Parts move through our assembly halls on wheeled carts that people push by hand.
We need a low driverless tug of the tunnel type: it drives under a cart, couples to it, tows it in either direction and lets it go.

1. Volume is 120 a year. It is a middle-priced product.
2. It tows one cart of up to 500 kg, on the cart's own casters, at 40 m/min or more on level straights, and up ramps of 1 degree.
3. The carts exist. Their undersides clear the floor by 360 mm. Two tow plates hang on the centre line, 420 mm apart, each 100 mm wide and 12 mm thick, with a 32 mm hole; their undersides are 310 mm above the floor. Coupling takes 2 s at most, unaided. Either plate may snatch with 2 kN.
4. Over everything it is at most 1700 mm long, 470 mm wide and 160 kg.
5. Routes are marked with 50 mm magnetic tape and RFID tags, with curves from 1 m radius and floor steps of up to 5 mm. It shuttles without turning round, and moves sideways into parking bays with its cart.
6. One charge lasts an 8 h shift. Charging needs nobody to plug it in. One person can change the battery, lifting no more than 10 kg at a time.
7. People walk on the routes. It must stop before reaching anyone in any direction of travel, stop on touch while docking, and have a stop button at each end. ISO 3691-4 applies.
8. With a flat battery, one person frees it from outside with a common hand tool and pushes it away. It can be hoisted.
9. Use is indoors and dry, with daily wiping. Carts scrape the sides, which mustn't rust. The ends need a strong colour.
10. The maker is a general machine builder with sheet metal, welding, machining and assembly, and suppliers for castings, mouldings, extrusions, printing, heat treatment, coating and electronics.

# The design

**What the cart and the floor ask**

1. **Pull.** I take a rolling resistance of 2%. Cart and vehicle, 640 kg, then need 126 N on the level. A 1 degree ramp adds 640 × 9.81 × 0.0175 = 110 N, so the steady pull is about 235 N.
2. **Height.** The tow plates pass at 310 mm, so the deck is at 290 mm. Its screw heads reach 294 mm. The lifting eyes reach 327 mm, but they stand 186 mm from the centre line, clear of the plates and under the cart's 360 mm.

**Going both ways, and sideways**

3. **Two steered drive units, 750 mm apart, with four casters.** One fixed pair of wheels in the middle is cheaper but can't move sideways. One steered unit lets the other end swing wide. With two, both ends follow the tape, and turning both units by 90 degrees moves the vehicle across. They swivel 100 degrees each way, which leaves 10 for steering.
4. **The wheels do the steering.** Each unit has two driven wheels, and their difference in speed turns it. An angle sensor on the swivel reports the result, so no steering motor is needed. The tape sensors turn with the unit and also read tape laid across.
5. **Gearmotors beside the axle.** In line with the wheels, two gearmotors of 160 mm and two 50 mm wheels take 420 mm; the walls leave 404. They therefore lie ahead of and behind the axle, and chains drive the wheels. The unit's furthest corner swings at 191 mm, inside walls at 202.
6. **Speed and torque.** 3000 rpm through 20:1 and 27/18 teeth gives 100 rpm, or 47 m/min on 150 mm wheels. Each wheel has 11.5 N m rated. The ramp needs 235 / 4 × 0.075 = 4.4 N m.

**Keeping four driven wheels on an uneven floor**

7. **Sprung units.** Rigid units would lose grip in a 5 mm dip, because the casters would hold the hull up. Each unit slides 10 mm up and down and rocks 3 degrees, which is 14 mm across its track.
8. **Grip.** A 5.8 N/mm spring, compressed by 33 mm, gives 191 N. With the unit's own weight, about 410 N reaches the floor. At full droop it is 352 N, so two units at a friction of 0.6 still pull 2 × 352 × 0.6 = 422 N.
9. **A ball bush for the slide.** At 246 N of pull per unit, 200 mm below the bush's middle, the ends of an 85 mm bush carry about 700 and 460 N. In a plain bush at 0.15 friction that costs 174 N, nearly the whole spring. The quill is hardened and ground for the balls.

**Catching a 32 mm hole**

10. **Two rising pins, 420 mm apart.** Hooks would need the cart to stop exactly in place. A 30 mm pin on a spring can press against the plate and snap into its hole as the vehicle creeps. It rises 45 mm, to 335 mm, through the whole plate.
11. **Strength.** 2 kN at the plate's top acts 39 mm above the bush. On the hollow section (30 outside, 16 inside, 2436 mm³) that is 78 000 / 2436 = 32 MPa. The 42CrMo4 shank is hardened and chromed for wear.
12. **Withdrawal.** A worm gearmotor's crank presses the pin down in half a turn, 1.5 s at 20 rpm, and holds it without current. The spring asks about 64 N × 22.5 mm = 1.4 N m at mid-stroke, of 4 rated. With 200 N of side load I estimate 3.5 N m, so the vehicle must slacken its pull first.
13. **Load path.** Pin, bush and sleeve hang in a 6 mm beam, whose tabs bear on the side walls' flanges, each over 5.5 × 3 mm: 1000 / 16.5 = 61 MPa. The 2 kN acts 38 mm above the beam's middle and puts 427 N into each strip beside its windows: 427 × 30 / 168 = 76 MPa. The push along the plate adds 500 × 30 / 784 = 19 MPa. The module lifts out upward for service.

**Energy, and a vehicle that has none**

14. **Battery.** I estimate a mean draw of 135 W, or 1080 Wh a shift. Two 12.8 V, 50 Ah blocks hold 1280 Wh. They ride in a side drawer that brings both outside the wall, 5.8 kg each. Copper bars in the opposite wall charge at 20 A; a diode keeps them dead away from the charger.
15. **Lift-off.** A 13 mm socket through either side wall turns an eccentric. Half a turn at each end raises that unit's wheels 7 mm, and the vehicle rolls on its casters.

**Stopping for people**

16. **Scanner and bumper at each end.** At 0.75 m/s² after 0.12 s, full speed takes 0.5 m to stop, within a 1 m field. Docking under a cart runs at 5 m/min and stops in 15 mm, inside the bumper's 24 mm of overtravel.
17. **Stop circuit.** A safety relay removes drive torque and opens the brakes' supply, so the spring brakes close whatever the control boards do.

**Cables that turn 200 degrees**

18. Motor and tape-sensor cables roll between a drum on the unit and a fixed fence, at a radius of 55 mm or more. Power runs along one wall and signals along the other.

**Making**

- Hull: 304 sheet and plate, 2 to 8 mm, laser cut, bent and welded. At 120 a year press tools don't pay, and bare stainless survives scrapes. Tabs locate the cross members.
- End panels: mild steel, powder coated blue.
- Drive housings: 8 mm S235, welded, then reamed in line and zinc plated.
- Shafts, quills, pins and hubs: turned and milled; the lift-off shafts in 304, because their ends show in the sides.
- Treads: rubber vulcanised on the hubs, in the only mould.
- Cable drum: sintered nylon, for its thin wall and flange without tooling.
- Bought: gearmotors, drives, scanners, casters, bearings, slides, batteries, switchgear.

**Assembly and service**

1. Weld the hull; fit pucks, slides, charging plate and casters.
2. Fit the suspension guides and lift-off gear.
3. Build the pin modules on the bench and drop them in from above.
4. Raise the drive units from below against their springs, and fit the caps that retain them.
5. Fit scanners, bumpers, wired shelves and end panels.
6. Fit the drawer and batteries, then the harness conduit, and close the deck.

With the deck off, a pin module comes out after four screws and its plugs.

**Check against the brief**

The model that follows has no flank protection (point 7), and that holds up its release.

1. 120 a year: met by the processes. Price: not costed.
2. 500 kg: met, 422 N of grip at full droop against 235 N. Speed: met, 47 m/min.
3. Cart fit: met, 15 mm under the plates. Coupling: met in time, 1.5 s, which leaves 0.5 s, or 42 mm of creep at 5 m/min, to find the hole; not shown for a cart more than (32 − 25) / 2 = 3.5 mm off sideways, which the pin's tip misses, so floor guides or a sideways search must be worked out. Snatch: met, 32 MPa in the pin and 95 MPa in its beam, whose 304 yields at 210.
4. Length: met, 1532 mm. Width: met, under 428 mm with the casters trailing outward, where they pass the walls by up to 9 mm. Mass: met by estimate, 140 kg.
5. Steps: the drive wheels follow them, with 10 mm of travel; starting a loaded cart whose casters stand against one is to be tested. Even on 200 mm casters the front pair asks 800 N from rest, against 492 N of grip, so when such a start stalls along the route, the controls back off 0.3 m and take the step at 15 m/min: ½ × 640 × 0.25² = 20 J, against 250 × 9.81 × 0.005 = 12 J to lift the pair. Curves: met, as a 1 m radius asks asin(0.375 / 1) = 22 degrees of swivel, of 100, but held to 30 m/min. Sideways: only at 5 m/min, and an emergency stop there is to be tested. At the limit of grip a cart pulls 384 N at 0.316 m, or 121 N m, against about 80 N m from the casters, so two would lift. But at 5 m/min cart and vehicle carry only ½ × 640 × 0.083² = 2.2 J, which tilts the vehicle by 2.2 / 80 = 0.028 rad at most: over the 320 mm between casters, two rise by up to 9 mm and drop back. The run-up at a step is barred sideways, because its 20 J could tilt the vehicle by 20 / 80 = 0.25 rad. Without it, the pull that keeps all casters down, 80 / 0.316 = 253 N, adds 8 J over the 31 mm of the climb to those 2.2 J, short of the 12 J. Sideways, a loaded cart with its casters against a 5 mm step is therefore missed, and the ways into the bays must be free of such steps until that is cured: the casters must hold (12.3 − 2.2) / 0.031 × 0.316 = 103 N m instead of 80, by some (103 − 80) / 0.145 / 9.81 = 16 kg more on them, which the 160 kg allow; a track wide enough to do it alone would pass 470 mm.
6. Shift: open until the mean draw is measured. By estimate it uses 84% of a new pack, or 92% with two flank scanners of 6 W, so a pack that has aged to under 1176 Wh must be replaced, and needs a top-up in each shift until then. Unaided charging: met. Battery change: met, 5.8 kg at a time against 10.
7. Stopping ahead of people: met by calculation along the route, if the cart reaches less than 0.4 m past the bumper (beyond that the field must be set longer) and keeps its casters out of the field, which they would shadow; missed sideways, because neither scanner nor bumper covers the flanks. Each needs a safety scanner that sees past the cart; how it fits within 470 mm has to be worked out. Until then those bays need guarding. Docking stop: met along the route. Stop buttons: met under a cart that reaches over the end panels, because they sit in the end faces. On top of the panels it would cover them; here their heads end at 267 mm, 93 mm under its 360 mm. They stand 26 mm behind the bumper's face, so a docking touch of 5 + 15 mm doesn't press them. The overhang that still leaves them in reach is to be tested. ISO 3691-4: to be tested.
8. Lift-off: met, with the wheels 7 mm up, though a vehicle that goes flat while coupled leaves with its cart, because its pins need power to go down. Whether that will do is to be asked of the buyer; if not, the pins need a hand release. The key's torque, estimated under 6 N m, is to be tested. Hoisting: met on upright slings, where even two of the four M8 eyes carry 70 kg each, of DIN 580's 140.
9. Sides: met. Like the walls and the door, the lift-off shafts and the outer screws of the pucks, charging plate, battery socket and door pull are stainless; blackened or zinc-plated steel would rust where carts scrape it. Ends: coloured, but a deep scratch in the painted steel can rust. The blackened deck, pin cap and panel screws can rust under daily wiping and must become stainless.
10. Maker: met by its own trades and suppliers, but for the coil springs, which need a spring maker.

design.py (build123d, millimetres) builds the pieces and their assembly, and ends with product, the parts list, where each made piece names the folder of its shop programs. Its other words: bodies: what moves as one, the first standing still; joins: how the copies of a body hold; joints: a tree, each at 0 in the pose drawn; stops: copies that meet at the end of a range; couples: gears, screws, belts and cables; followers: pushed along until they touch; rolls: how it runs on the floor; springs: their two ends; cables: drawn only; order: each copy with the way it comes from, and how far; show: about six seconds of the product at work; along: threaded on before the wire is fixed; yearly: how many are made in a year; spec: the ratings, loads, sizes and flows of such a product; drives: what moves each axis; tolerances: datums, sizes and fits that matter, by piece. Part 1 of 4:

FILE: design.py
"""Two-way tunnel tow AGV: a stainless hull, two swivelling differential drive units and two tow pins.

x runs across, y along and z up. End A (the screen) is at -y and end B at +y. Whatever
both ends share is laid out for end B and turned by 180 degrees for end A.
"""

from math import acos, asin, atan2, cos, degrees, hypot, radians, sin, tan

from build123d import *


# Stock and clearance holes (ISO 273 medium); a press-brake bend has one thickness as its inner radius
THIN, SHEET, PLATE, THICK = 2, 3, 6, 8
CLEAR = {3: 3.4, 4: 4.5, 5: 5.5, 6: 6.6, 8: 9}
SUNK_HEAD = {4: 8.96, 6: 13.44}  # ISO 10642
CLINCH = {4: 5.4, 5: 6.4}  # holes for clinch nuts
BEARING_PRESS, BEARING_SLIP, DOWEL_PRESS, TIE_HOLE = 0.02, 0.02, 0.03, 7
PITCH = {3: 0.5, 4: 0.7, 5: 0.8, 6: 1, 8: 1.25, 10: 1.5}

# Hull
WIDTH, HEIGHT = 410, 290
HALF, INNER = WIDTH / 2, WIDTH / 2 - SHEET
FLANGE_EDGE, COVER_HALF = HALF - 30, HALF - 2 * SHEET
DECK_END, DECK_Z, DECK_HOLE = 425, HEIGHT - SHEET, 10  # M8, ISO 273 coarse
PANEL_TOP = 275
PANEL_Z = PANEL_TOP - THIN
STEP_Y, RELIEF = 440, 4
NOSE_Y, FRONT_Y = 687, 660
SKIRT_Z, ARCH_Z, CASTER_CUT_Z = 38, 152, 100
SKIRT_Y, ARCH_Y, LEG_Y, LEG_TOP_Y = 250, (264, 452), (496, 530), 540
CHIN_Z = (160, 195)
EYE_X, EYE_Y, EYE_BLOCK = 186, 402, (24, 28)
PUCK_D, PUCK_H, PUCK_Z, PUCK_YS = 36, 20, 54, (228, 513)
BAY_HALF, BAY_FLOOR, DOOR_TOP = 150, 55, 262
LANE_X, LANE_Z, GROMMET_D = 160, 255, 44  # the power cables' lane
CONDUIT_AT, CONDUIT, CONDUIT_HOLE = (-164, 262), (28, 32), 26  # the signals' lane, clear over the batteries
BEAM_Z, BEAM_END = DECK_Z - PLATE, 268
BEAM_HALF, BEAM_SEAT_X, BEAM_SCREWS = FLANGE_EDGE - 0.5, 152, (324, 72)  # the beam lifts out with its tow pin
SADDLE_YS, SADDLE_Z, SADDLE_SCREWS, SADDLE = (193, 349), 255, 24, (12, 36, 26)  # the harness's tie saddles, whose screws lie flush in the walls
BRIDGE_Z, BRIDGE_Y, BRIDGE_EAR_Y = 200, (311, 457), 277
BRIDGE_TOP = BRIDGE_Z + THICK
CASTER_TOP, CASTER_PLATE_Y = 104, 560
NOSE_FLOOR = CASTER_TOP + THICK
FRONT_TOP = PANEL_Z - SHEET - 1
TAB, TAB_PLAY = 16, 0.2  # tabs set the cross members in the walls; they are plug welded and ground flush
TAB_SUNK = 1  # the tunnel's tabs end below the walls' faces, and their plug welds fill the rest
BRIDGE_TAB_YS, CASTER_TAB_YS, FRONT_TAB_ZS, TUNNEL_TAB_ZS = (330, 438), (588, 642), (210, 246), (80, 230)

# End panels and their controls
RIM_R, RIM_TIP, RIM_H, STOP_HEIGHT = 635, 722, 50, 248  # the stop button sits in the middle of the rim, where no cart covers it
RIM_CENTRE = RIM_TIP - RIM_R
RIM_ANGLE = degrees(asin(COVER_HALF / RIM_R))
LAMP_ANGLE, LAMP_Z, LAMP_SIZE, LAMP_HOLE = 10, 257, (52, 24, 7), 8.5
PANEL_SCREWS = [(side * EYE_X, y) for side in (-1, 1) for y in (462, 668)]
DEVICE_HOLE, DEVICE_THREAD, DEVICE_KEY = 22.3, 22, (3.2, 24.1)  # IEC 60947-5-1, 22 mm devices
SCREEN_Y, SCREEN_FRAME, SCREEN_BEZEL, SCREEN_GLASS, SCREEN_SCREWS = 515, (208, 126), (156, 88), (128, 68), (192, 110)
SOUNDER_AT, ISOLATOR_AT, BUTTONS_A = (142, 518), (124, 604), [(0, 604), (62, 604)]
ANTENNA_AT, BUTTONS_B = (0, 616), [(x, y) for x in (60, 120) for y in (490, 558)]

# Bumper and obstacle scanner
BAND_R, BAND_TIP, BAND_HALF, BAND_Z, EAR_Y = 558, 716, 199, 44, 662
BAND_CENTRE = BAND_TIP - BAND_R
LEDGE_R, LEDGE_W, BUMPER_SCREW = 572, 20, (142, 678)
# The edge's rail lies back under the ledge. Its 39 mm of rubber give 29 before they go solid: 5 to trip and 24 of overtravel
EDGE_DEPTH, EDGE_RAIL, EDGE_H, EDGE_ANGLE, EDGE_SCREW_ANGLES = 50, 11, 66, 19.6, (-16.5, -5.5, 5.5, 16.5)
EDGE_Z, EDGE_LEAD, LEAD_HOLE, GLAND_L = BAND_Z + EDGE_H / 2, 10, 12, 8
# A type 3 scanner of the 80 x 80 x 95 class stands in a recess of the front wall, its nose flush with the rim; it scans 183 above the floor
SCANNER_W, SCANNER_H, SCANNER_BASE, SCANNER_WINDOW = 80, 95, 52, (64, 58)
SCANNER_Y, SCANNER_Z = RIM_TIP - SCANNER_W, NOSE_FLOOR + 2 * THIN
SCANNER_SCREWS, SCANNER_LEAD_Z = [(-25, 36), (25, 36)], 14
SCANNER_ROOM, SCANNER_FOOT = SCANNER_W / 2 + 1, (53, 41)  # half the width between the guard's cheeks; the screws in its feet, from the scanner's back

# Casters of short trail, as far out as their plates go; they swing through the walls' cut-outs
CASTER_X, CASTER_Y, CASTER_D, CASTER_W, CASTER_TRAIL, CASTER_HOLES = 160, 608, 75, 25, 15, (46, 74)

SWIVEL_Y, SWIVEL_RANGE, TRAVEL, ROCK_RANGE = 375, 100, 10, 3
WHEEL_D, WHEEL_W, TRACK, HUB_D, HUB_BOSS, HUB_BORE = 150, 50, 270, 135, 70, 38
AXLE_Z, AXLE_D, JOURNAL_D, AXLE_HALF = WHEEL_D / 2, 22, 20, 166
AXLE_BORE = AXLE_D + 0.1
WHEEL_BEARING = (20, 47, 14)  # 6204
NUT_D, NUT_PITCH, NUT_RELIEF = 16, 1.5, (13.7, 2.5)  # M16 x 1.5 on axle and post; relief diameter and width
AXLE_WASHER, POST_WASHER = (17, 28, 2.5), (17, 24, 1.5)  # ISO 7092 and DIN 988: they bear on the inner rings' flat faces
CHEEK_X, CHEEK_HALF, CHEEK_Z = 74, 152, (28, 130)
CHEEK_OUT = CHEEK_X + THICK
SPACER_L = 22
BEARING_XS = (CHEEK_OUT + SPACER_L, CHEEK_OUT + 2 * SPACER_L + WHEEL_BEARING[2])
AXLE_NUT_X = BEARING_XS[1] + WHEEL_BEARING[2]
CHAIN_PITCH, ROLLER_D, TOOTH_W, CHAIN_X = 9.525, 6.35, 5, 98  # ISO 606 06B-1
MOTOR_TEETH, WHEEL_TEETH, CHAIN_LINKS, MOTOR_Y = 18, 27, 42, 91.85
SEAT_R, TOOTH_TIP = 3.25, 3.2
SPROCKET_PILOT, SPROCKET_PCD, HUB_HOLES, HUB_HOLE_D, HUB_HOLE_PCD = 46, 59, 6, 22, 100
MOTOR_FLANGE, MOTOR_PILOT, MOTOR_HOLES, MOTOR_SHAFT, TENSION = 80, 50, 62, 16, 3
MOTOR_BLOCK, SHOULDER = 16, (8, 10)  # the flange's depth; the ISO 7379 screws that the motor slides on
DRAW_SCREW_AT = (CHEEK_X - MOTOR_BLOCK / 2, 84)
GEARBOX_RATIO, MOTOR_RPM, MOTOR_WATTS = 20, 3000, 150
CROSS_Y, CROSS_Z, CROSS_TAB, ROCK_Z, ROCK_D, ROCK_BUSH_D = 27, (52, 118), 30, 102, 16, 20
ROCK_HALF = CROSS_Y + THICK
GUARD_X, GUARD_YS, GUARD_FRONT, GUARD_SCREW_YS, GUARD_Z = 72, (-40, 129), 139, (52, 100), 32
BRACKET_SCREW_Y, BRACKET_SCREW_ZS = 143, (45, 80)
BRACKET_Y, BRACKET_Z, TAPE_SIZE, TAPE_Z, TAPE_SCREW = 159, (33, 92), (150, 17, 50), 25, (50, 60)

# Swivel and suspension
FOOT_D, FOOT_FLATS, FOOT_TOP = 60, 49.2, 134
FOOT_Z = AXLE_Z + AXLE_D / 2 + 1.55
STOP_Z, STOP_R, STOP_DOWEL, BUFFER = 127, 44, (10, 40), (16, 12)
BUFFER_ANGLE = SWIVEL_RANGE + degrees(asin((STOP_DOWEL[0] + BUFFER[0] - 2) / 2 / STOP_R))  # squeezed 1 mm at the end
LOWER_BEARING, UPPER_BEARING, SEAL = (25, 47, 15), (20, 42, 12), (32, 47, 7)  # 32005, 6004, DIN 3760
QUILL_D, QUILL_BORE, QUILL_Z, QUILL_TOP, SEAT_D = 60, 37, 137, 253, 108
SEAT_TOP, CONE_Z = QUILL_Z + 8, QUILL_Z + SEAL[2] + 1
CAP_PCD, CAP_TOP, SENSOR_SCREW_X = 51, QUILL_TOP + THICK, 27
POST_TOP, MAGNET, MAGNET_CUP = CAP_TOP + 3, (6, 3), (10, 6)
MAGNET_Z, CUP_Z = POST_TOP - MAGNET[1], POST_TOP - MAGNET_CUP[1]
GUIDE_D, GUIDE_FLANGE, GUIDE_BOLTS, GUIDE_BUSH = 92, (124, 13), 76, (75, 85)  # ball bush ISO 10285, series 1
GUIDE_Z, GUIDE_TOP = SEAT_TOP + TRAVEL, QUILL_TOP - TRAVEL
GUIDE_LIP = GUIDE_Z + 2.5
KEEPER_R, KEEPER = 54, (10, 65)
# The spring and the unit's own weight press its two wheels on the floor with 410 N
DRIVE_SPRING = {"wire": 6.5, "outer": 108, "active_coils": 3, "free_length": 88, "fitted_length": BRIDGE_Z - SEAT_TOP}

# The swivel's two cable loops, about its axis. Each rolls between a drum on the unit and the fence of a tray, at a radius of 55 to 67;
# from lock to lock its middle runs from 50 behind the axis to 74 ahead of it
MOTOR_CABLE, TAPE_CABLE = 8, 4
LOOP_Z, LOOP_HALF, LOOP_X, LOOP_R, LOOP_CORNER, FENCE_X = 172, 121, 52, 96, (32, 25), 182
LOOP_TOP = LOOP_Z + THIN
LOOP_TABS, LOOP_TIE_Y, TRIM, TRIM_ANGLE = [(FENCE_X + THIN / 2, side * 40) for side in (-1, 1)], 86, (8, 1.5), 52
DRUM_D, DRUM_FLANGE, DRUM_GAP, DRUM_FOOT, DRUM_SCREW_YS = 126, 156, (-34, 52), (86, 72, 3), (-26, 26)
DRUM_Z, DRUM_TOP = CHEEK_Z[1] + THIN, LOOP_TOP + MOTOR_CABLE + TAPE_CABLE

KEY_Y, KEY_Z, KEY_BUSH_D, KEY_BUSH_L, KEY_HEX = 192, 148, 36, 30, (13, 10)  # the hexagon takes a 13 mm socket, ISO 2725
SHAFT_D, PIVOT_D, KEYWAY = 20, 16, (6, 2)
JOURNAL, KEY_BORE = PIVOT_D - 0.1, PIVOT_D + 0.1
CAM_BEARING, CAM_COLLAR, CAM_THROW, CAM_W, CAM_PIN = (45, 58, 7), 49, 8.5, 24, (6, 40)  # 61809
CAM_X, CAM_BORE, CAM_PIN_Z, CAM_TURN = -161, SHAFT_D + 0.1, 6, 180
CAM_STOP_X, CAM_STOP_TOP, CAM_STOP_TAB_Z = -167.5, 215, 183
ROCKER_Y, ROCKER_Z, ROCKER_HUB, ARM_X, TAIL_X = 305, 228, 17, 90, -150  # the pin motor lifts out between the arms
BLOCK_X, BLOCK, BLOCK_SCREWS = 152, (20, 50, 32), 34
TAIL_EDGE, RETURN_Z, ANCHOR_REACH, ANCHOR_THREAD = KEY_Y - CAM_THROW + CAM_BEARING[1] / 2, 214, 7, 6
RETURN_X, RETURN_YS = TAIL_X + THICK / 2, (BAY_HALF + THIN + ANCHOR_REACH, TAIL_EDGE - ANCHOR_REACH)
RETURN_SPRING = {"wire": 1.25, "outer": 11, "active_coils": 16, "free_length": 35, "fitted_length": RETURN_YS[1] - RETURN_YS[0]}

PIN_Y, PIN_D, PIN_STROKE, PIN_BOLTS, PIN_CAP_D, PIN_CAP_PCD = 210, 30, 45, 64, 66, 51
PIN_Z, PIN_THREAD, PIN_BORE, PIN_SHANK = 175, 24, (16, 90), PIN_D - 0.07  # chrome brings the shank to 29.95
ARM_TOP = PIN_Z + THICK
SLEEVE_Z, SLEEVE_D, SLEEVE_FLANGE, PIN_BUSH, WIPER = ARM_TOP + PIN_STROKE, 44, (108, 12), (36, 50), (40, 4)
SLEEVE_SEAT = BEAM_Z - SLEEVE_FLANGE[1]
KEEP_SCREW_Y, HANGER_SCREWS = 44, (84, 20)
HANGER_Y, HANGER_HALF, HANGER_TAB = 47, 56, 28
SPRING_Z, SPRING_SEAT_W, SPRING_SEAT_SCREWS = PIN_Z - 3, 44, [(-12, 184), (12, 184)]
FOLLOWER_D, CRANK_Y, CRANK_W, CRANK_HUB, CRANK_BORE = 16, 35, 9, 22, 8
CRANK_THROW = PIN_STROKE / 2
CRANK_Z = ARM_TOP + FOLLOWER_D / 2 + CRANK_THROW
PIN_MOTOR_HOLES = [(x, z) for x in (-14, 26) for z in (-14, 14)]
SWITCH_D, SWITCH_L, SWITCH_PITCH, SWITCH_X, SWITCH_ZS = 8, 22, 1, -38, (PIN_Z + 6, PIN_Z + 4 + PIN_STROKE)
SPRING_GUIDE = (10, 85)
PIN_SPRING = {"wire": 1.6, "outer": 14.6, "active_coils": 38, "free_length": 195, "fitted_length": PIN_Z + PIN_BORE[1] - SPRING_Z}

SLIDE, SLIDE_TRAVEL, SLIDE_Z, SLIDE_SCREW_XS = (400, 35, 12.7), 305, 100, (-150, 0, 150)
TRAY_Z, TRAY_HALF, TRAY_BACK, TRAY_SIDE = BAY_FLOOR + 4, BAY_HALF - SLIDE[2], 175, 70
TRAY_TOP = TRAY_Z + THIN
BATTERY, BATTERY_XS, STRAP_W, STRAP_SCREW_Y = (130, 195, 155), (-104, 30), 40, 119  # size U1; both stand outside the wall when the drawer is out
PAD, RECESS_Z = 12, BATTERY[2] - 2
PAD_SQUEEZED = 2 * PAD / 3
STRAP = (BATTERY[1] / 2 + PAD_SQUEEZED, RECESS_Z + PAD_SQUEEZED, STRAP_SCREW_Y + 9)  # inner half width, inner height, half length
PACK_FUSE_AT = (sum(BATTERY_XS) / 2, 118)
PULL_Z, PULL_CUP, PULL_SCREW_Y = 228, (76, 34, 16), 45
LATCH_Z, LATCH_FACE, LATCH_AXIS_Z, LATCH_SCREWS, PAWL_X = 110, (26, 88), 80, (44, 60), -183
PLUG_Y, PLUG_Z, PLUG_SCREW_Y = -104, 104, 22
CHARGE_Z, CHARGE_WINDOW, CHARGE_SCREWS, BAR, BAR_ZS, BAR_SCREW_Y = 185, (140, 60), (156, 60), (124, 18, 4), (-14, 14), 48
BAR_SLEEVE = (4.3, 7, THICK)  # clamps bar, washer and lug metal to metal
READER, READER_SCREW_X = (80, 80, 20), 30

# Shelves and what stands on them: place, then length, width, height
SHELF_Z, SHELF_HALF, SHELF_LIP_Y, SHELF_STEP_Y = 178, 172, 439, 461
SHELF_TOP = SHELF_Z + THIN
SHELF_NOTCH = (100, 27)  # its width, and its depth from the lip
SHELF_SCREW_X, SHELF_SCREW_Y, SHELF_SCREW_Z = 140, 447, 163
BOARD_AT, BOARD, STANDOFF_D, STANDOFF_H = (-88, 596), (160, 100, 1.6), 4.2, 10
BOARD_HOLE, BOARD_HOLES = 3.2, [(x, y) for x in (-75, 0, 75) for y in (-45, 45)]
BOARD_PLUGS = dict(zip(("supply", "pin motor", "pin down", "pin up", "volts", "swivel", "tape 1", "tape 2", "trunk",
                        "lamp 1", "lamp 2", "sounder", "buttons", "relay", "scanner", "serial 1", "serial 2", "drive"),
                       ((16 * k, y) for y in (-36, 36) for k in range(-4, 5))))
DRIVER_AT, DRIVER = (92, 598), (120, 92, 32)
GEAR_Y = 504
FUSE_X, FUSE = -100, (50, 26, 24)
BUS_X, BUS = -44, (50, 60, 24)
CONTACTOR_XS, CONTACTOR = (20, 72), (50, 40, 34)
DIODE_X, DIODE = 124, (50, 40, 34)
PRECHARGE_X, PRECHARGE = -130, (50, 24, 34)
RESISTOR_X, RESISTOR = -152, (50, 16, 18)
RELAY_X, RELAY = -100, (50, 112, 24)
CONVERTER_X, CONVERTER = 12, (50, 74, 26)
RADIO_X, RADIO = 114, (50, 80, 24)
GEAR_FOOT = 12


# ---------------------------------------------------------------- sketches and features

def grid(a, b, x=0, y=0):
    """The corners of an a by b pattern about (x, y)."""
    return [(x + i * a / 2, y + j * b / 2) for i in (-1, 1) for j in (-1, 1)]


def polar(radius, angle):
    return radius * cos(radians(angle)), radius * sin(radians(angle))


def bolt_circle(pcd, count, start=0):
    return [polar(pcd / 2, start + 360 * k / count) for k in range(count)]


def mirrored(half):
    """An outline that is symmetric about its second axis, from its right half."""
    return [*half, *((-u, *rest) for u, *rest in reversed(half))]


def outline(corners, plane=Plane.XY):
    """A sketch through corners (u, v) or (u, v, radius)."""
    with BuildSketch(plane) as sketch:
        area = sum(a[0] * b[1] - b[0] * a[1] for a, b in zip(corners, [*corners[1:], corners[0]]))
        Polygon(*(c[:2] for c in corners[:: 1 if area > 0 else -1]), align=None)
        for u, v, *radius in corners:
            if radius:
                fillet(sketch.vertices().sort_by_distance((u, v, 0))[0], radius[0])
    return sketch.sketch


def folded(path, t, plane):
    """The section of sheet t thick that lies to the left of a path with square bends."""
    ways = [Vector(b[0] - a[0], b[1] - a[1]).normalized() for a, b in zip(path, path[1:])]
    lefts = [Vector(-way.Y, way.X) * t for way in ways]
    shifts = [lefts[0], *(a + b for a, b in zip(lefts, lefts[1:])), lefts[-1]]
    turns = [0, *(round(a.cross(b).Z) for a, b in zip(ways, ways[1:])), 0]
    radius = {0: (), 1: (2 * t,), -1: (t,)}
    near = [(*p, *radius[turn]) for p, turn in zip(path, turns)]
    far = [(p[0] + s.X, p[1] + s.Y, *radius[-turn]) for p, s, turn in zip(path, shifts, turns)]
    return outline(near + far[::-1], plane)


def chamfered(profile):
    """A turned profile (diameter, z) or (diameter, z, chamfer), as points (radius, z)."""
    corners = [Vector(d / 2, z) for d, z, *_ in profile]
    points = []
    for k, (corner, (_, _, *size)) in enumerate(zip(corners, profile)):
        beside = (corners[k - 1], corners[(k + 1) % len(corners)])
        points += [corner + (other - corner).normalized() * size[0] for other in beside] if size else [corner]
    return [(round(p.X, 4), round(p.Y, 4)) for p in points]


def turned(profile):
    """Revolves a profile about z."""
    revolve(outline(chamfered(profile), Plane.XZ), Axis.Z)


def rods(d, length, spots=((0, 0),), plane=Plane.XY, mode=Mode.ADD):
    """Round bosses that stand on a plane; a negative length goes behind it."""
    with BuildSketch(plane) as sketch:
        with Locations(*spots):
            Circle(d / 2)
    extrude(sketch.sketch, length, mode=mode)


def holes(d, depth, spots=((0, 0),), plane=Plane.XY):
    rods(d, depth, spots, plane, Mode.SUBTRACT)


def pads(size, length, spots=((0, 0),), plane=Plane.XY, radius=0, mode=Mode.ADD):
    """Rectangular bosses that stand on a plane."""
    with BuildSketch(plane) as sketch:
        with Locations(*spots):
            RectangleRounded(*size[:2], radius) if radius else Rectangle(*size[:2])
    extrude(sketch.sketch, length, mode=mode)


def windows(size, depth, spots=((0, 0),), plane=Plane.XY, radius=0):
    pads(size, depth, spots, plane, radius, Mode.SUBTRACT)


def slots(tab, depth, spots, plane=Plane.XY):
    """Openings for tabs of this section."""
    windows((tab[0] + TAB_PLAY, tab[1] + TAB_PLAY), depth, spots, plane)


def countersinks(d, depth, spots, plane):
    """Holes for ISO 10642 screws, into the face on a plane; their heads lie flush."""
    with Locations(*(plane.location * Pos(*spot) for spot in spots)):
        CounterSinkHole(CLEAR[d] / 2, SUNK_HEAD[d] / 2, depth, 90)


def hexagon(flats, height, plane=Plane.XY, mode=Mode.ADD):
    with BuildSketch(plane) as sketch:
        RegularPolygon(flats / 2, 6, major_radius=False)
    extrude(sketch.sketch, height, mode=mode)


def level(z):
    return Plane.XY.offset(z)


def across(x):
    """The plane at x: u is y, v is z, and it faces +x."""
    return Plane.YZ.offset(x)


def facing(y):
    """The plane at y: u is x, v is z, and it faces -y."""
    return Plane.XZ.offset(-y)


def on_arc(centre, radius, angle, z):
    """The plane that touches a nose arc at an angle from its tip, and faces outward."""
    way = Vector(sin(radians(angle)), cos(radians(angle)))
    return Plane(Vector(0, centre, z) + way * radius, x_dir=(-way.Y, way.X, 0), z_dir=way)


# ---------------------------------------------------------------- hull

SADDLE_HOLES = [(y, SADDLE_Z + side * SADDLE_SCREWS / 2) for y in SADDLE_YS for side in (-1, 1)]


def side_wall():
    """Outer face at x = 0, flanges toward +x."""
    high, low = DECK_Z - 2 * SHEET, PANEL_Z - 2 * SHEET
    deck_end, reach = STEP_Y - RELIEF, HALF - FLANGE_EDGE
    edge = [(SKIRT_Y, SKIRT_Z, 12), (ARCH_Y[0], ARCH_Z, 15), (ARCH_Y[1], ARCH_Z, 15), (LEG_Y[0], SKIRT_Z, 10), (LEG_Y[1], SKIRT_Z, 10),
            (LEG_TOP_Y, CASTER_CUT_Z, 8), (FRONT_Y, CASTER_CUT_Z), (FRONT_Y, CHIN_Z[0], 10), (NOSE_Y, CHIN_Z[1], 10), (NOSE_Y, low),
            (STEP_Y, low), (STEP_Y, low - RELIEF, 1.9), (deck_end, low - RELIEF, 1.9), (deck_end, high)]
    with BuildPart() as wall:
        extrude(outline(mirrored(edge), Plane.YZ), SHEET)
        for top, start, end in ((DECK_Z, -deck_end, deck_end), (PANEL_Z, STEP_Y, NOSE_Y), (PANEL_Z, -NOSE_Y, -STEP_Y)):
            extrude(folded([(reach, top), (0, top), (0, top - 3 * SHEET)], SHEET, facing(end)), end - start)
        holes(CLEAR[8], -SHEET, [(HALF - EYE_X, side * EYE_Y) for side in (-1, 1)], level(DECK_Z))
        holes(CLINCH[5], -SHEET, [(HALF - EYE_X, y if x > 0 else -y) for x, y in PANEL_SCREWS], level(PANEL_Z))
        slots((TAB, THICK), SHEET, mirrored([(y, z + THICK / 2) for ys, z in ((BRIDGE_TAB_YS, BRIDGE_Z), (CASTER_TAB_YS, CASTER_TOP)) for y in ys]), Plane.YZ)
        thin_tabs = ((BAY_HALF + THIN - SHEET / 2, TUNNEL_TAB_ZS), (FRONT_Y - SHEET / 2, FRONT_TAB_ZS))  # each lies against its slot's outer flank
        slots((SHEET, TAB), SHEET, mirrored([(y, z) for y, zs in thin_tabs for z in zs]), Plane.YZ)
        slots((2 * PLATE, TAB), -SHEET, [(reach, -PIN_Y), (reach, PIN_Y)], level(DECK_Z))
        holes(KEY_BUSH_D + 0.3, SHEET, [(side * KEY_Y, KEY_Z) for side in (-1, 1)], Plane.YZ)
        countersinks(4, SHEET, mirrored([*((y, PUCK_Z) for y in PUCK_YS), *SADDLE_HOLES]), Plane((0, 0, 0), x_dir=(0, -1, 0), z_dir=(-1, 0, 0)))
    return wall.part


def make_door_wall():
    with BuildPart() as wall:
        add(side_wall())
        windows((2 * BAY_HALF, DOOR_TOP - BAY_FLOOR), SHEET, [(0, (DOOR_TOP + BAY_FLOOR) / 2)], Plane.YZ, 1.5)
    return wall.part


def make_charge_wall():
    with BuildPart() as wall:
        add(side_wall())
        windows(CHARGE_WINDOW, SHEET, [(0, CHARGE_Z)], Plane.YZ, 5)
        holes(CLEAR[4], SHEET, grid(*CHARGE_SCREWS, 0, CHARGE_Z), Plane.YZ)
        holes(CLEAR[4], SHEET, [(-PLUG_Y + side * PLUG_SCREW_Y, PLUG_Z) for side in (-1, 1)], Plane.YZ)
    return wall.part


PAWL_SLOT, PAWL_SLOT_AT = (16, 46), (PAWL_X + 6.8, 11)
SLIDE_SCREWS, READER_SCREWS = [(x, SLIDE_Z) for x in SLIDE_SCREW_XS], [(-READER_SCREW_X, 0), (READER_SCREW_X, 0)]


def make_battery_tunnel():
    side, floor = BAY_HALF + THIN, BAY_FLOOR - THIN
    with BuildPart() as tunnel:
        extrude(folded([(-side, BEAM_Z), (-side, floor), (side, floor), (side, BEAM_Z)], THIN, Plane.YZ), INNER, both=True)
        for end in (-1, 1):
            pads((WIDTH - 2 * TAB_SUNK, TAB), end * THIN, [(0, z) for z in TUNNEL_TAB_ZS], facing(end * side))
            holes(CLINCH[4], end * THIN, [(end * RETURN_X, RETURN_Z)], facing(end * side))
            slots((PLATE, TAB), end * THIN, [(end * CAM_STOP_X, CAM_STOP_TAB_Z)], facing(end * side))
        for d, spots in ((GROMMET_D, [(LANE_X, LANE_Z)]), (CONDUIT_HOLE, [CONDUIT_AT]), (CLEAR[4], SLIDE_SCREWS)):
            holes(d, 2 * side, spots, facing(side))
        windows(PAWL_SLOT, THIN, [PAWL_SLOT_AT], level(floor), 1)
        holes(CLINCH[4], THIN, READER_SCREWS, level(floor))
    return tunnel.part


def make_pin_beam():
    """Lies on two seats; its tabs pass the tow force into the walls' flanges."""
    near, far = BAY_HALF - PIN_Y, BEAM_END - PIN_Y
    with BuildPart() as beam:
        pads((2 * BEAM_HALF, far - near), PLATE, [(0, (near + far) / 2)])
        pads((2 * (BEAM_HALF + PLATE), TAB), PLATE)
        holes(PIN_CAP_D + 0.6, PLATE)
        holes(CLEAR[8], PLATE, grid(PIN_BOLTS, PIN_BOLTS))
        countersinks(6, PLATE, [(0, -KEEP_SCREW_Y), (0, KEEP_SCREW_Y), *grid(*BEAM_SCREWS)], level(PLATE))
        windows((60, 60), PLATE, [(-110, 0), (110, 0)], radius=15)
    return beam.part


def make_beam_seat():
    """Welded to wall and tunnel with the beam screwed on as its jig. Its corners clear the tunnel's grommets."""
    half, notch = PIN_Y - BAY_HALF - THIN, 8
    with BuildPart() as seat:
        corners = [(INNER, half), (FLANGE_EDGE, half), (FLANGE_EDGE, half - notch, 3), (BEAM_SEAT_X, half - notch, 3)]
        extrude(outline([*corners, *((x, -y, *r) for x, y, *r in reversed(corners))]), PLATE)
        holes(6, PLATE, grid(*BEAM_SCREWS)[2:])
    return seat.part


BLOCK_HOLES = grid(2 * BLOCK_X + BLOCK[0], BLOCK_SCREWS, 0, ROCKER_Y - SWIVEL_Y)


def make_bridge():
    near, far, ear = (y - SWIVEL_Y for y in (*BRIDGE_Y, BRIDGE_EAR_Y))
    with BuildPart() as bridge:
        extrude(outline(mirrored([(BLOCK_X, near, 1.5), (BLOCK_X, ear, 3), (INNER, ear), (INNER, far)])), THICK)
        pads((WIDTH, TAB), THICK, [(0, y - SWIVEL_Y) for y in BRIDGE_TAB_YS])
        holes(THICK + 1, THICK, mirrored(LOOP_TABS))
        holes(GUIDE_D + 1, THICK)
        holes(8, THICK, grid(GUIDE_BOLTS, GUIDE_BOLTS))
        holes(6, THICK, BLOCK_HOLES)
        holes(5, THICK, [(side * SHELF_SCREW_X, SHELF_SCREW_Y - SWIVEL_Y) for side in (-1, 1)])
    return bridge.part


def make_loop_tray():
    """Hangs under the bridge by its fence, about the swivel's axis, and carries the cable loop above the tyre. The cables are tied at the fence's outer end."""
    outside, (cut_x, cut_y) = FENCE_X + THIN, LOOP_CORNER
    with BuildPart() as tray:
        extrude(folded([(LOOP_X, LOOP_Z), (outside, LOOP_Z), (outside, BRIDGE_Z)], THIN, facing(LOOP_HALF)), 2 * LOOP_HALF)
        pads((THIN, THICK + 0.5), PLATE, LOOP_TABS, level(BRIDGE_Z))
        holes(2 * LOOP_R, THIN, plane=level(LOOP_Z))
        for side in (-1, 1):
            corner = [(LOOP_X, side * (LOOP_HALF - cut_y)), (LOOP_X + cut_x, side * LOOP_HALF), (LOOP_X, side * LOOP_HALF)]
            extrude(outline(corner, level(LOOP_Z)), THIN, mode=Mode.SUBTRACT)
        holes(CLEAR[4], THIN, grid(2 * LOOP_TIE_Y, 9, 0, DRUM_TOP + 2), across(FENCE_X))
    return tray.part


CASTER_SCREWS = [spot for side in (-1, 1) for spot in grid(*CASTER_HOLES, side * CASTER_X, CASTER_Y)]
BUMPER_SCREWS = [(side * BUMPER_SCREW[0], BUMPER_SCREW[1]) for side in (-1, 1)]


def make_caster_plate():
    nose = BAND_HALF - SHEET - 4
    with BuildPart() as plate:
        with BuildSketch():
            add(outline(mirrored([(INNER, CASTER_PLATE_Y), (INNER, FRONT_Y), (nose, FRONT_Y, 2), (nose, BAND_TIP)])))
            with Locations((0, BAND_CENTRE)):
                Circle(BAND_R - SHEET - 2, mode=Mode.INTERSECT)
        extrude(amount=THICK)
        pads((WIDTH, TAB), THICK, [(0, y) for y in CASTER_TAB_YS])
        holes(8, THICK, CASTER_SCREWS + BUMPER_SCREWS)
        holes(5, THICK, [(x, SCANNER_Y + y) for x, y in mirrored([SCANNER_FOOT])])
        windows((130, 56), THICK, [(0, CASTER_Y + 4)], radius=15)
    return plate.part


SHELF_FRONT_SCREWS = [(-SHELF_SCREW_X, SHELF_SCREW_Z), (SHELF_SCREW_X, SHELF_SCREW_Z)]
PANEL_LEADS = [(-100, 256), (0, STOP_HEIGHT), (100, 256)]


def make_front_wall():
    """Outer face at y = 0. The leads of lamps and stop button lift out of their keyholes with the panel; the stepped opening takes the scanner."""
    wide, narrow, shoulder, top = SCANNER_ROOM + THIN + 1, 26, SCANNER_Z + SCANNER_BASE + 2, SCANNER_Z + SCANNER_H + 2
    with BuildPart() as wall:
        extrude(outline(mirrored([(INNER, NOSE_FLOOR), (INNER, FRONT_TOP - 4), (INNER - 4, FRONT_TOP)]), Plane.XZ), THIN)
        pads((WIDTH, TAB), THIN, [(0, z) for z in FRONT_TAB_ZS], Plane.XZ)
        for x, z in PANEL_LEADS:
            windows((LEAD_HOLE / 2, FRONT_TOP - z), THIN, [(x, (FRONT_TOP + z) / 2)], Plane.XZ)
        holes(CLEAR[5], THIN, SHELF_FRONT_SCREWS, Plane.XZ)
        holes(LEAD_HOLE, THIN, PANEL_LEADS, Plane.XZ)
        extrude(outline(mirrored([(wide, NOSE_FLOOR), (wide, shoulder, 2), (narrow, shoulder, 2), (narrow, top, 2)]), Plane.XZ), THIN, mode=Mode.SUBTRACT)
    return wall.part


def make_eye_block():
    """A bolt through the wall's flange holds it for welding."""
    with BuildPart() as block:
        pads(EYE_BLOCK, THICK, radius=3)
        holes(8, THICK)
    return block.part


def make_deck():
    with BuildPart() as deck:
        pads((2 * COVER_HALF, 2 * DECK_END), SHEET, radius=2)
        holes(DECK_HOLE, SHEET, grid(2 * EYE_X, 2 * EYE_Y))
        for y in (-PIN_Y, PIN_Y):
            holes(PIN_CAP_D + 2, SHEET, [(0, y)])
            holes(DECK_HOLE, SHEET, grid(PIN_BOLTS, PIN_BOLTS, 0, y))
    return deck.part


PUCK_BORE, PUCK_FLOOR = 14, 9
PUCK_PROFILE = [(CLEAR[4], 0), (PUCK_D, 0, 0.5), (PUCK_D, PUCK_H, 2), (PUCK_BORE, PUCK_H), (PUCK_BORE, PUCK_FLOOR), (CLEAR[4], PUCK_FLOOR)]


def make_skid_puck():
    with BuildPart() as puck:
        turned(PUCK_PROFILE)
    return puck.part


# ---------------------------------------------------------------- end panels and bumpers

KEY_REACH = DEVICE_KEY[1] - DEVICE_HOLE / 2


def keyed_hole(plane, x=0, y=0):
    """Through the sheet behind a plane, for a device that a hand twists."""
    holes(DEVICE_HOLE, -2 * THIN, [(x, y)], plane)
    windows((DEVICE_KEY[0], KEY_REACH), -2 * THIN, [(x, y + KEY_REACH / 2)], plane)


def end_panel(devices):
    """A bowed plate that steps up to the deck at its back."""
    with BuildPart() as panel:
        path = [(DECK_END + 0.5, HEIGHT - THIN), (STEP_Y - THIN, HEIGHT - THIN), (STEP_Y - THIN, PANEL_Z), (RIM_TIP + 1, PANEL_Z)]
        extrude(folded(path, THIN, Plane.YZ), COVER_HALF, both=True)
        rods(2 * RIM_R, HEIGHT, [(0, RIM_CENTRE)], mode=Mode.INTERSECT)
        holes(CLEAR[5], THIN, PANEL_SCREWS, level(PANEL_Z))
        holes(DEVICE_HOLE, THIN, devices, level(PANEL_Z))
    return panel.part


SCREEN_WINDOW = (SCREEN_BEZEL[0] + 1, SCREEN_BEZEL[1] + 1)


def make_screen_panel():
    with BuildPart() as panel:
        add(end_panel([SOUNDER_AT, *BUTTONS_A]))
        keyed_hole(level(PANEL_TOP), *ISOLATOR_AT)
        windows(SCREEN_WINDOW, THIN, [(0, SCREEN_Y)], level(PANEL_Z), 2)
        holes(CLEAR[4], THIN, grid(*SCREEN_SCREWS, 0, SCREEN_Y), level(PANEL_Z))
    return panel.part


def make_button_panel():
    return end_panel([ANTENNA_AT, *BUTTONS_B])


def make_panel_rim():
    """Rolled about z; its top edge is at z = 0."""
    with BuildPart() as rim:
        with BuildSketch(Plane.XZ.rotated((0, 0, 90 - RIM_ANGLE))):
            with Locations((RIM_R - THIN / 2, -RIM_H / 2)):
                Rectangle(THIN, RIM_H)
        revolve(axis=Axis.Z, revolution_arc=2 * RIM_ANGLE)
        for angle in (-LAMP_ANGLE, LAMP_ANGLE):
            holes(LAMP_HOLE, -2 * THIN, plane=on_arc(0, RIM_R, angle, LAMP_Z - PANEL_Z))
        keyed_hole(on_arc(0, RIM_R, 0, STOP_HEIGHT - PANEL_Z))
    return rim.part


def make_screen_frame():
    with BuildPart() as frame:
        pads(SCREEN_FRAME, PLATE, radius=6)
        windows(SCREEN_WINDOW, PLATE, radius=2)
        holes(4, PLATE, grid(*SCREEN_SCREWS))
    return frame.part


def bow(radius, inset, back, corner=0):
    """The bumper's plan about the centre of its arc, drawn in by inset and cut off at y = back."""
    with BuildSketch() as plan:
        with Locations((0, back - BAND_CENTRE)):
            Rectangle(2 * (BAND_HALF - inset), radius, align=(Align.CENTER, Align.MIN))
        Circle(radius - inset, mode=Mode.INTERSECT)
        if corner:
            fillet(plan.vertices().group_by(Axis.Y)[-1], corner)
    return plan.sketch


def make_bumper_band():
    with BuildPart() as band:
        extrude(bow(BAND_R, 0, EAR_Y, 2 * SHEET), NOSE_FLOOR - BAND_Z)
        extrude(bow(BAND_R, SHEET, EAR_Y - 1, SHEET), NOSE_FLOOR - BAND_Z, mode=Mode.SUBTRACT)
        for angle in EDGE_SCREW_ANGLES:
            holes(CLEAR[5], -2 * SHEET, plane=on_arc(0, BAND_R, angle, EDGE_H / 2))
        holes(EDGE_LEAD, -2 * SHEET, plane=on_arc(0, BAND_R, 0, EDGE_H / 2))
    return band.part


def make_bumper_ledge():
    screws = [(x, y - BAND_CENTRE) for x, y in BUMPER_SCREWS]
    with BuildPart() as ledge:
        extrude(bow(LEDGE_R, 0, EAR_Y, 2 * SHEET), SHEET)
        extrude(bow(LEDGE_R, LEDGE_W, EAR_Y - 1, 4), SHEET, mode=Mode.SUBTRACT)
        pads((28, 34), SHEET, [(x, y + 4) for x, y in screws], radius=8)
        holes(CLEAR[8], SHEET, screws)
    return ledge.part


def make_scanner_guard():
    """About the lower edge of the scanner's back. The cheeks flank its base, leave its window free and stand on two feet."""
    side, reach, tall, floor = SCANNER_ROOM + THIN, SCANNER_W - 18, SCANNER_BASE - 4, NOSE_FLOOR - SCANNER_Z
    (screw_x, screw_y), foot = SCANNER_FOOT, 30
    with BuildPart() as guard:
        extrude(folded([(-side, reach), (-side, -THIN), (side, -THIN), (side, reach)], THIN, level(THIN)), tall - THIN)
        for way in (-1, 1):
            path = [(way * SCANNER_ROOM, 2 * THIN), (way * SCANNER_ROOM, floor), (way * (screw_x + 9), floor)]
            extrude(folded(path[::way], THIN, facing(screw_y + foot / 2)), foot)
        holes(CLEAR[5], THIN, mirrored([SCANNER_FOOT]), level(floor))
        holes(CLEAR[4], THIN, SCANNER_SCREWS, Plane.XZ)
        holes(LEAD_HOLE, THIN, [(0, SCANNER_LEAD_Z)], Plane.XZ)
    return guard.part


# ---------------------------------------------------------------- drive unit

SLIDING_SCREWS, LOCK_SCREWS = grid(MOTOR_HOLES, MOTOR_HOLES)[:2], grid(MOTOR_HOLES, MOTOR_HOLES)[2:]  # behind the wheel, and ahead of it


def make_drive_cheek():
    """Lies in xy, as seen from outside: its own gearmotor at +x, the arch for the other one's tail at -x."""
    low, high = CHEEK_Z
    arch = MOTOR_FLANGE / 2 + 2
    with BuildPart() as cheek:
        with BuildSketch():
            add(outline(mirrored([(CHEEK_HALF, low, 4), (CHEEK_HALF, high - 30, 8), (CHEEK_HALF - 27, high, 8)])))
            with Locations((-MOTOR_Y, AXLE_Z)):
                Circle(arch, mode=Mode.SUBTRACT)
                Rectangle(2 * arch, AXLE_Z, align=(Align.CENTER, Align.MAX), mode=Mode.SUBTRACT)
            with Locations((MOTOR_Y, AXLE_Z)):
                SlotCenterToCenter(2 * TENSION, MOTOR_PILOT + 0.4, mode=Mode.SUBTRACT)
                for spots, width in ((SLIDING_SCREWS, SHOULDER[0] + 0.4), (LOCK_SCREWS, CLEAR[6])):
                    with Locations(*spots):
                        SlotCenterToCenter(2 * TENSION, width, mode=Mode.SUBTRACT)
        extrude(amount=THICK)
        slots((THICK, CROSS_TAB), THICK, mirrored([(CROSS_Y + THICK / 2, sum(CROSS_Z) / 2)]))
        holes(AXLE_BORE, THICK, [(0, AXLE_Z)])
        holes(10, THICK, [(0, ROCK_Z)])  # the way to the rock pin's set screw
        holes(5, THICK, [(side * BRACKET_SCREW_Y, z) for side in (-1, 1) for z in BRACKET_SCREW_ZS])
        holes(4, 10, [(y, THICK / 2) for y in GUARD_SCREW_YS + DRUM_SCREW_YS], facing(high))
    return cheek.part


def make_drive_cross_plate():
    low, high = CROSS_Z
    with BuildPart() as plate:
        pads((2 * CHEEK_X, high - low), THICK, [(0, (low + high) / 2)])
        pads((2 * CHEEK_OUT, CROSS_TAB), THICK, [(0, (low + high) / 2)])
        holes(ROCK_BUSH_D, THICK, [(0, ROCK_Z)])
    return plate.part


def nut_end(shoulder, end):
    """From a shoulder outward: the relief and the M16 x 1.5 thread."""
    relief_d, relief_w = NUT_RELIEF
    return [(relief_d, shoulder), (relief_d, shoulder + relief_w), (NUT_D, shoulder + relief_w), (NUT_D, end, 1.1)]


AXLE_SHOULDER = AXLE_NUT_X - 1
AXLE_SEAT = JOURNAL_D - BEARING_SLIP
AXLE_END = [(AXLE_D, CHEEK_OUT - 1, 0.4), (AXLE_SEAT, CHEEK_OUT - 1), (AXLE_SEAT, AXLE_SHOULDER, 0.8), *nut_end(AXLE_SHOULDER, AXLE_HALF)]
AXLE_PROFILE = [(0, -AXLE_HALF), *((d, -z, *c) for d, z, *c in reversed(AXLE_END)), *AXLE_END, (0, AXLE_HALF)]


def make_axle():
    with BuildPart() as axle:
        turned(AXLE_PROFILE)
    return axle.part


SPACER_PROFILE = [(JOURNAL_D + 0.3, 0, 0.5), (27, 0, 0.3), (27, SPACER_L, 0.3), (JOURNAL_D + 0.3, SPACER_L, 0.5)]


def make_axle_spacer():
    with BuildPart() as spacer:
        turned(SPACER_PROFILE)
    return spacer.part


HUB_NOSE, HUB_FACE = CHAIN_X - TOOTH_W / 2 - TRACK / 2, CHAIN_X + TOOTH_W / 2 - TRACK / 2
HUB_SHOULDER, HUB_GROOVE, CIRCLIP_GROOVE = BEARING_XS[0] - TRACK / 2, AXLE_NUT_X - TRACK / 2 + 0.2, (49.5, 1.85)  # DIN 472, 47 mm
HUB_SEAT = WHEEL_BEARING[1] - BEARING_PRESS
HUB_PILOT, RIM_GROOVE, RIM_GROOVE_ZS = SPROCKET_PILOT - 0.04, (HUB_D - 3, 5), (-15, 10)  # the tread keys into the grooves and the knurl between them
HUB_RIM = [(HUB_D, -WHEEL_W / 2), *((d, z + up) for z in RIM_GROOVE_ZS for d, up in ((HUB_D, 0), (RIM_GROOVE[0], 0), RIM_GROOVE, (HUB_D, RIM_GROOVE[1]))), (HUB_D, WHEEL_W / 2)]
HUB_PROFILE = [(HUB_BORE, HUB_NOSE), (HUB_PILOT, HUB_NOSE, 0.5), (HUB_PILOT, HUB_FACE), (HUB_BOSS, HUB_FACE, 0.5), (HUB_BOSS, -WHEEL_W / 2),
               *HUB_RIM, (HUB_SEAT, WHEEL_W / 2, 1),
               (HUB_SEAT, HUB_GROOVE + CIRCLIP_GROOVE[1]), (CIRCLIP_GROOVE[0], HUB_GROOVE + CIRCLIP_GROOVE[1]),
               (CIRCLIP_GROOVE[0], HUB_GROOVE), (HUB_SEAT, HUB_GROOVE), (HUB_SEAT, HUB_SHOULDER), (HUB_BORE, HUB_SHOULDER)]
SPROCKET_SCREWS, SPROCKET_THREAD = bolt_circle(SPROCKET_PCD, 4), 10
HUB_WINDOWS = bolt_circle(HUB_HOLE_PCD, HUB_HOLES)


def make_wheel_hub():
    with BuildPart() as hub:
        turned(HUB_PROFILE)
        holes(HUB_HOLE_D, WHEEL_W, HUB_WINDOWS, level(-WHEEL_W / 2))
        holes(5, SPROCKET_THREAD, SPROCKET_SCREWS, level(HUB_FACE))
    return hub.part


def make_wheel_tread():
    with BuildPart() as tread:
        turned([*HUB_RIM, (WHEEL_D, WHEEL_W / 2), (WHEEL_D, -WHEEL_W / 2)])
        fillet(tread.edges().filter_by(GeomType.CIRCLE).group_by(SortBy.RADIUS)[-1], 5)
    return tread.part


def pitch_radius(teeth):
    return CHAIN_PITCH / 2 / sin(radians(180 / teeth))


def tip_radius(teeth):
    return pitch_radius(teeth) * cos(radians(180 / teeth)) + TOOTH_TIP


def tooth_gap(teeth):
    """The gap on +x: where its seat ends and where its flank, struck from the next roller, meets the tip circle."""
    pitch, tip, flank = pitch_radius(teeth), tip_radius(teeth), CHAIN_PITCH - SEAT_R
    roller, following = Vector(pitch, 0), Vector(*polar(pitch, 360 / teeth))
    seat_end = roller + (following - roller).normalized() * SEAT_R
    corner = polar(tip, 360 / teeth - degrees(acos((tip**2 + pitch**2 - flank**2) / (2 * tip * pitch))))
    return (seat_end.X, seat_end.Y), corner


def sprocket_outline(teeth, plane=Plane.XY):
    (seat_x, seat_y), (tip_x, tip_y) = tooth_gap(teeth)
    with BuildSketch() as gap:
        with BuildLine():
            ThreePointArc((seat_x, -seat_y), (pitch_radius(teeth) - SEAT_R, 0), (seat_x, seat_y))
            RadiusArc((seat_x, seat_y), (tip_x, tip_y), SEAT_R - CHAIN_PITCH)
            Polyline((tip_x, tip_y), (tip_x + 2, tip_y), (tip_x + 2, -tip_y), (tip_x, -tip_y))
            RadiusArc((tip_x, -tip_y), (seat_x, -seat_y), SEAT_R - CHAIN_PITCH)
        make_face()
    with BuildSketch(plane) as wheel:
        Circle(tip_radius(teeth))
        with PolarLocations(0, teeth):
            add(gap.sketch, mode=Mode.SUBTRACT)
    return wheel.sketch


def make_wheel_sprocket():
    with BuildPart() as sprocket:
        extrude(sprocket_outline(WHEEL_TEETH), TOOTH_W)
        holes(SPROCKET_PILOT, TOOTH_W)
        holes(CLEAR[5], TOOTH_W, SPROCKET_SCREWS)
    return sprocket.part


def make_chain_guard():
    """Lies on the cheek's top edge, at z = 0, turns down outside the chain and closes round the motor's sprocket. Two slots pass a key to the lock screws."""
    lip, (back, front), bottom = TRACK / 2 - WHEEL_W / 2 - 2 - THIN, GUARD_YS, GUARD_Z - CHEEK_Z[1]
    hub, drop = HUB_BOSS / 2 + 5, 16
    with BuildPart() as guard:
        extrude(folded([(GUARD_X, 0), (lip, 0), (lip, -drop)], THIN, facing(front)), front - back)
        extrude(folded([(CHEEK_OUT + 7, GUARD_FRONT), (lip, GUARD_FRONT), (lip, hub)], THIN, level(bottom)), -bottom - drop)
        holes(CLEAR[4], THIN, [(CHEEK_X + THICK / 2, y) for y in GUARD_SCREW_YS + DRUM_SCREW_YS])
        windows((2 * TENSION + 8, 8), THIN, [(MOTOR_Y + y, AXLE_Z - CHEEK_Z[1] + z) for y, z in LOCK_SCREWS], across(lip), 3)
    return guard.part


DRUM_SCREWS = mirrored([(CHEEK_X + THICK / 2, y) for y in DRUM_SCREW_YS])

def make_cable_drum():
    """Covers the spring and turns with the unit. The cables rise through the gap in its flange, are tied at the two slots and wind on above the flange."""
    reach, wide, thick = DRUM_FOOT
    with BuildPart() as drum:
        rods(DRUM_FLANGE, THIN, plane=level(LOOP_Z))
        windows((DRUM_GAP[1] - DRUM_GAP[0], DRUM_FLANGE), THIN, [(sum(DRUM_GAP) / 2, DRUM_FLANGE / 2)], level(LOOP_Z))
        fillet(drum.edges().filter_by(GeomType.CIRCLE), 0.8)
        rods(DRUM_D, DRUM_TOP - DRUM_Z, plane=level(DRUM_Z))
        pads((2 * reach, wide), thick, plane=level(DRUM_Z), radius=5)
        holes(DRUM_D - 2 * THIN, DRUM_TOP - DRUM_Z, plane=level(DRUM_Z))
        holes(CLEAR[4], thick, DRUM_SCREWS, level(DRUM_Z))
        windows((6, 3), -DRUM_D, mirrored([(12, LOOP_Z - 2)]), Plane.XZ)
    return drum.part


TAPE_SCREWS = [(side * TAPE_SCREW[0], TAPE_SCREW[1]) for side in (-1, 1)]


def make_sensor_bracket():
    side, back = CHEEK_OUT + SHEET, BRACKET_SCREW_Y - 8
    with BuildPart() as bracket:
        extrude(folded([(side, back), (side, BRACKET_Y), (-side, BRACKET_Y), (-side, back)], SHEET, level(BRACKET_Z[0])), BRACKET_Z[1] - BRACKET_Z[0])
        holes(CLEAR[5], 2 * side, [(BRACKET_SCREW_Y, z) for z in BRACKET_SCREW_ZS], across(-side))
        holes(CLINCH[4], SHEET, TAPE_SCREWS, facing(BRACKET_Y))
        holes(CLEAR[5], SHEET, [DRAW_SCREW_AT], facing(BRACKET_Y))
    return bracket.part


# ---------------------------------------------------------------- swivel and suspension

ROCK_SHANK = ROCK_D - 0.05
ROCK_PIN_PROFILE = [(0, -ROCK_HALF), (ROCK_SHANK, -ROCK_HALF, 1), (ROCK_SHANK, ROCK_HALF, 1), (0, ROCK_HALF)]


def make_rock_pin():
    with BuildPart() as pin:
        turned(ROCK_PIN_PROFILE)
    return pin.part


POST_SEATS = (CONE_Z + LOWER_BEARING[2] + 1, QUILL_TOP - UPPER_BEARING[2] - 1)
CONE_SEAT, RING_SEAT = LOWER_BEARING[0] - BEARING_SLIP, UPPER_BEARING[0] - BEARING_SLIP
POST_PROFILE = [(0, FOOT_Z), (FOOT_D, FOOT_Z), (FOOT_D, FOOT_TOP, 0.5), (SEAL[0], FOOT_TOP), (SEAL[0], CONE_Z, 0.8), (CONE_SEAT, CONE_Z),
                (CONE_SEAT, POST_SEATS[0], 0.4), (23, POST_SEATS[0]), (23, POST_SEATS[1], 0.5), (RING_SEAT, POST_SEATS[1]),
                (RING_SEAT, QUILL_TOP - 1, 0.8), *nut_end(QUILL_TOP - 1, POST_TOP), (MAGNET_CUP[0] + 0.1, POST_TOP), (MAGNET_CUP[0] + 0.1, CUP_Z), (0, CUP_Z)]
STOP_DOWEL_X = 10


def make_swivel_post():
    with BuildPart() as post:
        turned(POST_PROFILE)
        windows((FOOT_D, FOOT_D), FOOT_TOP - FOOT_Z, [(0, side * (FOOT_FLATS + FOOT_D) / 2) for side in (-1, 1)], level(FOOT_Z))
        holes(ROCK_D, FOOT_D, [(0, ROCK_Z)], facing(FOOT_D / 2))
        holes(STOP_DOWEL[0] - DOWEL_PRESS, FOOT_D, [(0, STOP_Z)], across(STOP_DOWEL_X - 0.6))
        holes(6, -FOOT_D, [(0, ROCK_Z)], Plane.YZ)
    return post.part


MAGNET_CUP_PROFILE = [(0, CUP_Z), (MAGNET_CUP[0], CUP_Z, 0.5), (MAGNET_CUP[0], POST_TOP), (MAGNET[0] + 0.1, POST_TOP), (MAGNET[0] + 0.1, MAGNET_Z), (0, MAGNET_Z)]


def make_magnet_cup():
    """Keeps the post's steel from shorting the magnet."""
    with BuildPart() as cup:
        turned(MAGNET_CUP_PROFILE)
    return cup.part


CUP_SEAT, UPPER_SEAT = LOWER_BEARING[1] - BEARING_PRESS, UPPER_BEARING[1] - BEARING_PRESS
QUILL_PROFILE = [(CUP_SEAT, QUILL_Z, 0.8), (SEAT_D, QUILL_Z, 0.5), (SEAT_D, SEAT_TOP, 0.5), (QUILL_D, SEAT_TOP), (QUILL_D, QUILL_TOP, 1),
                 (UPPER_SEAT, QUILL_TOP, 0.5), (UPPER_SEAT, QUILL_TOP - UPPER_BEARING[2]), (QUILL_BORE, QUILL_TOP - UPPER_BEARING[2]),
                 (QUILL_BORE, CONE_Z + LOWER_BEARING[2]), (CUP_SEAT, CONE_Z + LOWER_BEARING[2])]
BUFFERS, CAP_SCREWS, CAP_THREAD = [polar(STOP_R, side * BUFFER_ANGLE) for side in (-1, 1)], bolt_circle(CAP_PCD, 4, 45), 10


def make_quill():
    with BuildPart() as quill:
        turned(QUILL_PROFILE)
        holes(8, SEAT_TOP - QUILL_Z, BUFFERS, level(QUILL_Z))
        holes(5, -CAP_THREAD, CAP_SCREWS, level(QUILL_TOP))
    return quill.part


SENSOR_SCREWS = [(-SENSOR_SCREW_X, 0), (SENSOR_SCREW_X, 0)]


def make_quill_cap():
    """Its ears are what the rocker lifts; its tail rides on the keeper dowel."""
    with BuildPart() as cap:
        rods(70, THICK)
        pads((2 * (ARM_X + THICK + 2), 26), THICK, radius=5)
        pads((28, KEEPER_R + 12), THICK, [(0, KEEPER_R / 2 + 6)], radius=10)
        holes(33, THICK)
        holes(KEEPER[0] + 0.5, THICK, [(0, KEEPER_R)])
        holes(CLEAR[5], THICK, CAP_SCREWS)
        holes(4, THICK, SENSOR_SCREWS)
    return cap.part


GUIDE_SEAT, GUIDE_BORE = BRIDGE_TOP + GUIDE_FLANGE[1], GUIDE_BUSH[0] + 0.04  # the ball bush is bonded in, so that it stays round
GUIDE_PROFILE = [(QUILL_D + 1, GUIDE_Z, 1), (GUIDE_D, GUIDE_Z, 1), (GUIDE_D, BRIDGE_TOP), (GUIDE_FLANGE[0], BRIDGE_TOP, 0.5), (GUIDE_FLANGE[0], GUIDE_SEAT, 0.5),
                 (GUIDE_D, GUIDE_SEAT), (GUIDE_D, GUIDE_TOP, 0.5), (GUIDE_BORE, GUIDE_TOP, 0.5), (GUIDE_BORE, GUIDE_LIP), (QUILL_D + 1, GUIDE_LIP)]


def make_quill_guide():
    with BuildPart() as guide:
        turned(GUIDE_PROFILE)
        holes(CLEAR[8], GUIDE_FLANGE[1], grid(GUIDE_BOLTS, GUIDE_BOLTS), level(BRIDGE_TOP))
        holes(KEEPER[0] - DOWEL_PRESS, GUIDE_FLANGE[1], [(0, KEEPER_R)], level(BRIDGE_TOP))
    return guide.part


def coil(wire, outer, fitted_length, **_):
    with BuildPart() as spring:
        rods(outer, fitted_length)
        holes(outer - 2 * wire, fitted_length)
    return spring.part


def make_drive_spring():
    return coil(**DRIVE_SPRING)


# ---------------------------------------------------------------- lift-off gear

def journalled(shoulder, end):
    half = [(SHAFT_D, shoulder, 0.5), (JOURNAL, shoulder), (JOURNAL, end, 0.8)]
    return [(0, -end), *((d, -z, *c) for d, z, *c in reversed(half)), *half, (0, end)]


CAM_SHAFT_HALF = INNER - 1
CAM_SHAFT_PROFILE = journalled(HALF - KEY_BUSH_L - 0.8, CAM_SHAFT_HALF)
ROCKER_SHAFT_PROFILE = journalled(BLOCK_X - 0.5, BLOCK_X + BLOCK[0])


CAM_SHAFT_PINS = (CAM_X + CAM_PIN_Z, CAM_STOP_X)


def make_cam_shaft():
    """Along z, with a hexagon at each end."""
    flats, length = KEY_HEX
    with BuildPart() as shaft:
        turned(CAM_SHAFT_PROFILE)
        with BuildSketch(level(-CAM_SHAFT_HALF), level(CAM_SHAFT_HALF - length)):
            Circle(SHAFT_D / 2)
            RegularPolygon(flats / 2, 6, major_radius=False, mode=Mode.SUBTRACT)
        extrude(amount=length, mode=Mode.SUBTRACT)
        holes(CAM_PIN[0] - DOWEL_PRESS, 2 * SHAFT_D, [(0, z) for z in CAM_SHAFT_PINS], across(-SHAFT_D))
    return shaft.part


CAM_SEAT, CAM_SHOULDER, CAM_GROOVE = CAM_BEARING[0] + BEARING_PRESS, RETURN_X - CAM_BEARING[2] / 2 - CAM_X, (42.5, 1.85)  # DIN 471, 45 mm
CAM_CLIP_Z = CAM_SHOULDER + CAM_BEARING[2] + 0.1
CAM_PROFILE = [(0, 0), (CAM_COLLAR, 0, 0.5), (CAM_COLLAR, CAM_SHOULDER, 0.3), (CAM_SEAT, CAM_SHOULDER), (CAM_SEAT, CAM_CLIP_Z), (CAM_GROOVE[0], CAM_CLIP_Z),
               (CAM_GROOVE[0], CAM_CLIP_Z + CAM_GROOVE[1]), (CAM_SEAT, CAM_CLIP_Z + CAM_GROOVE[1]), (CAM_SEAT, CAM_W, 0.5), (0, CAM_W)]
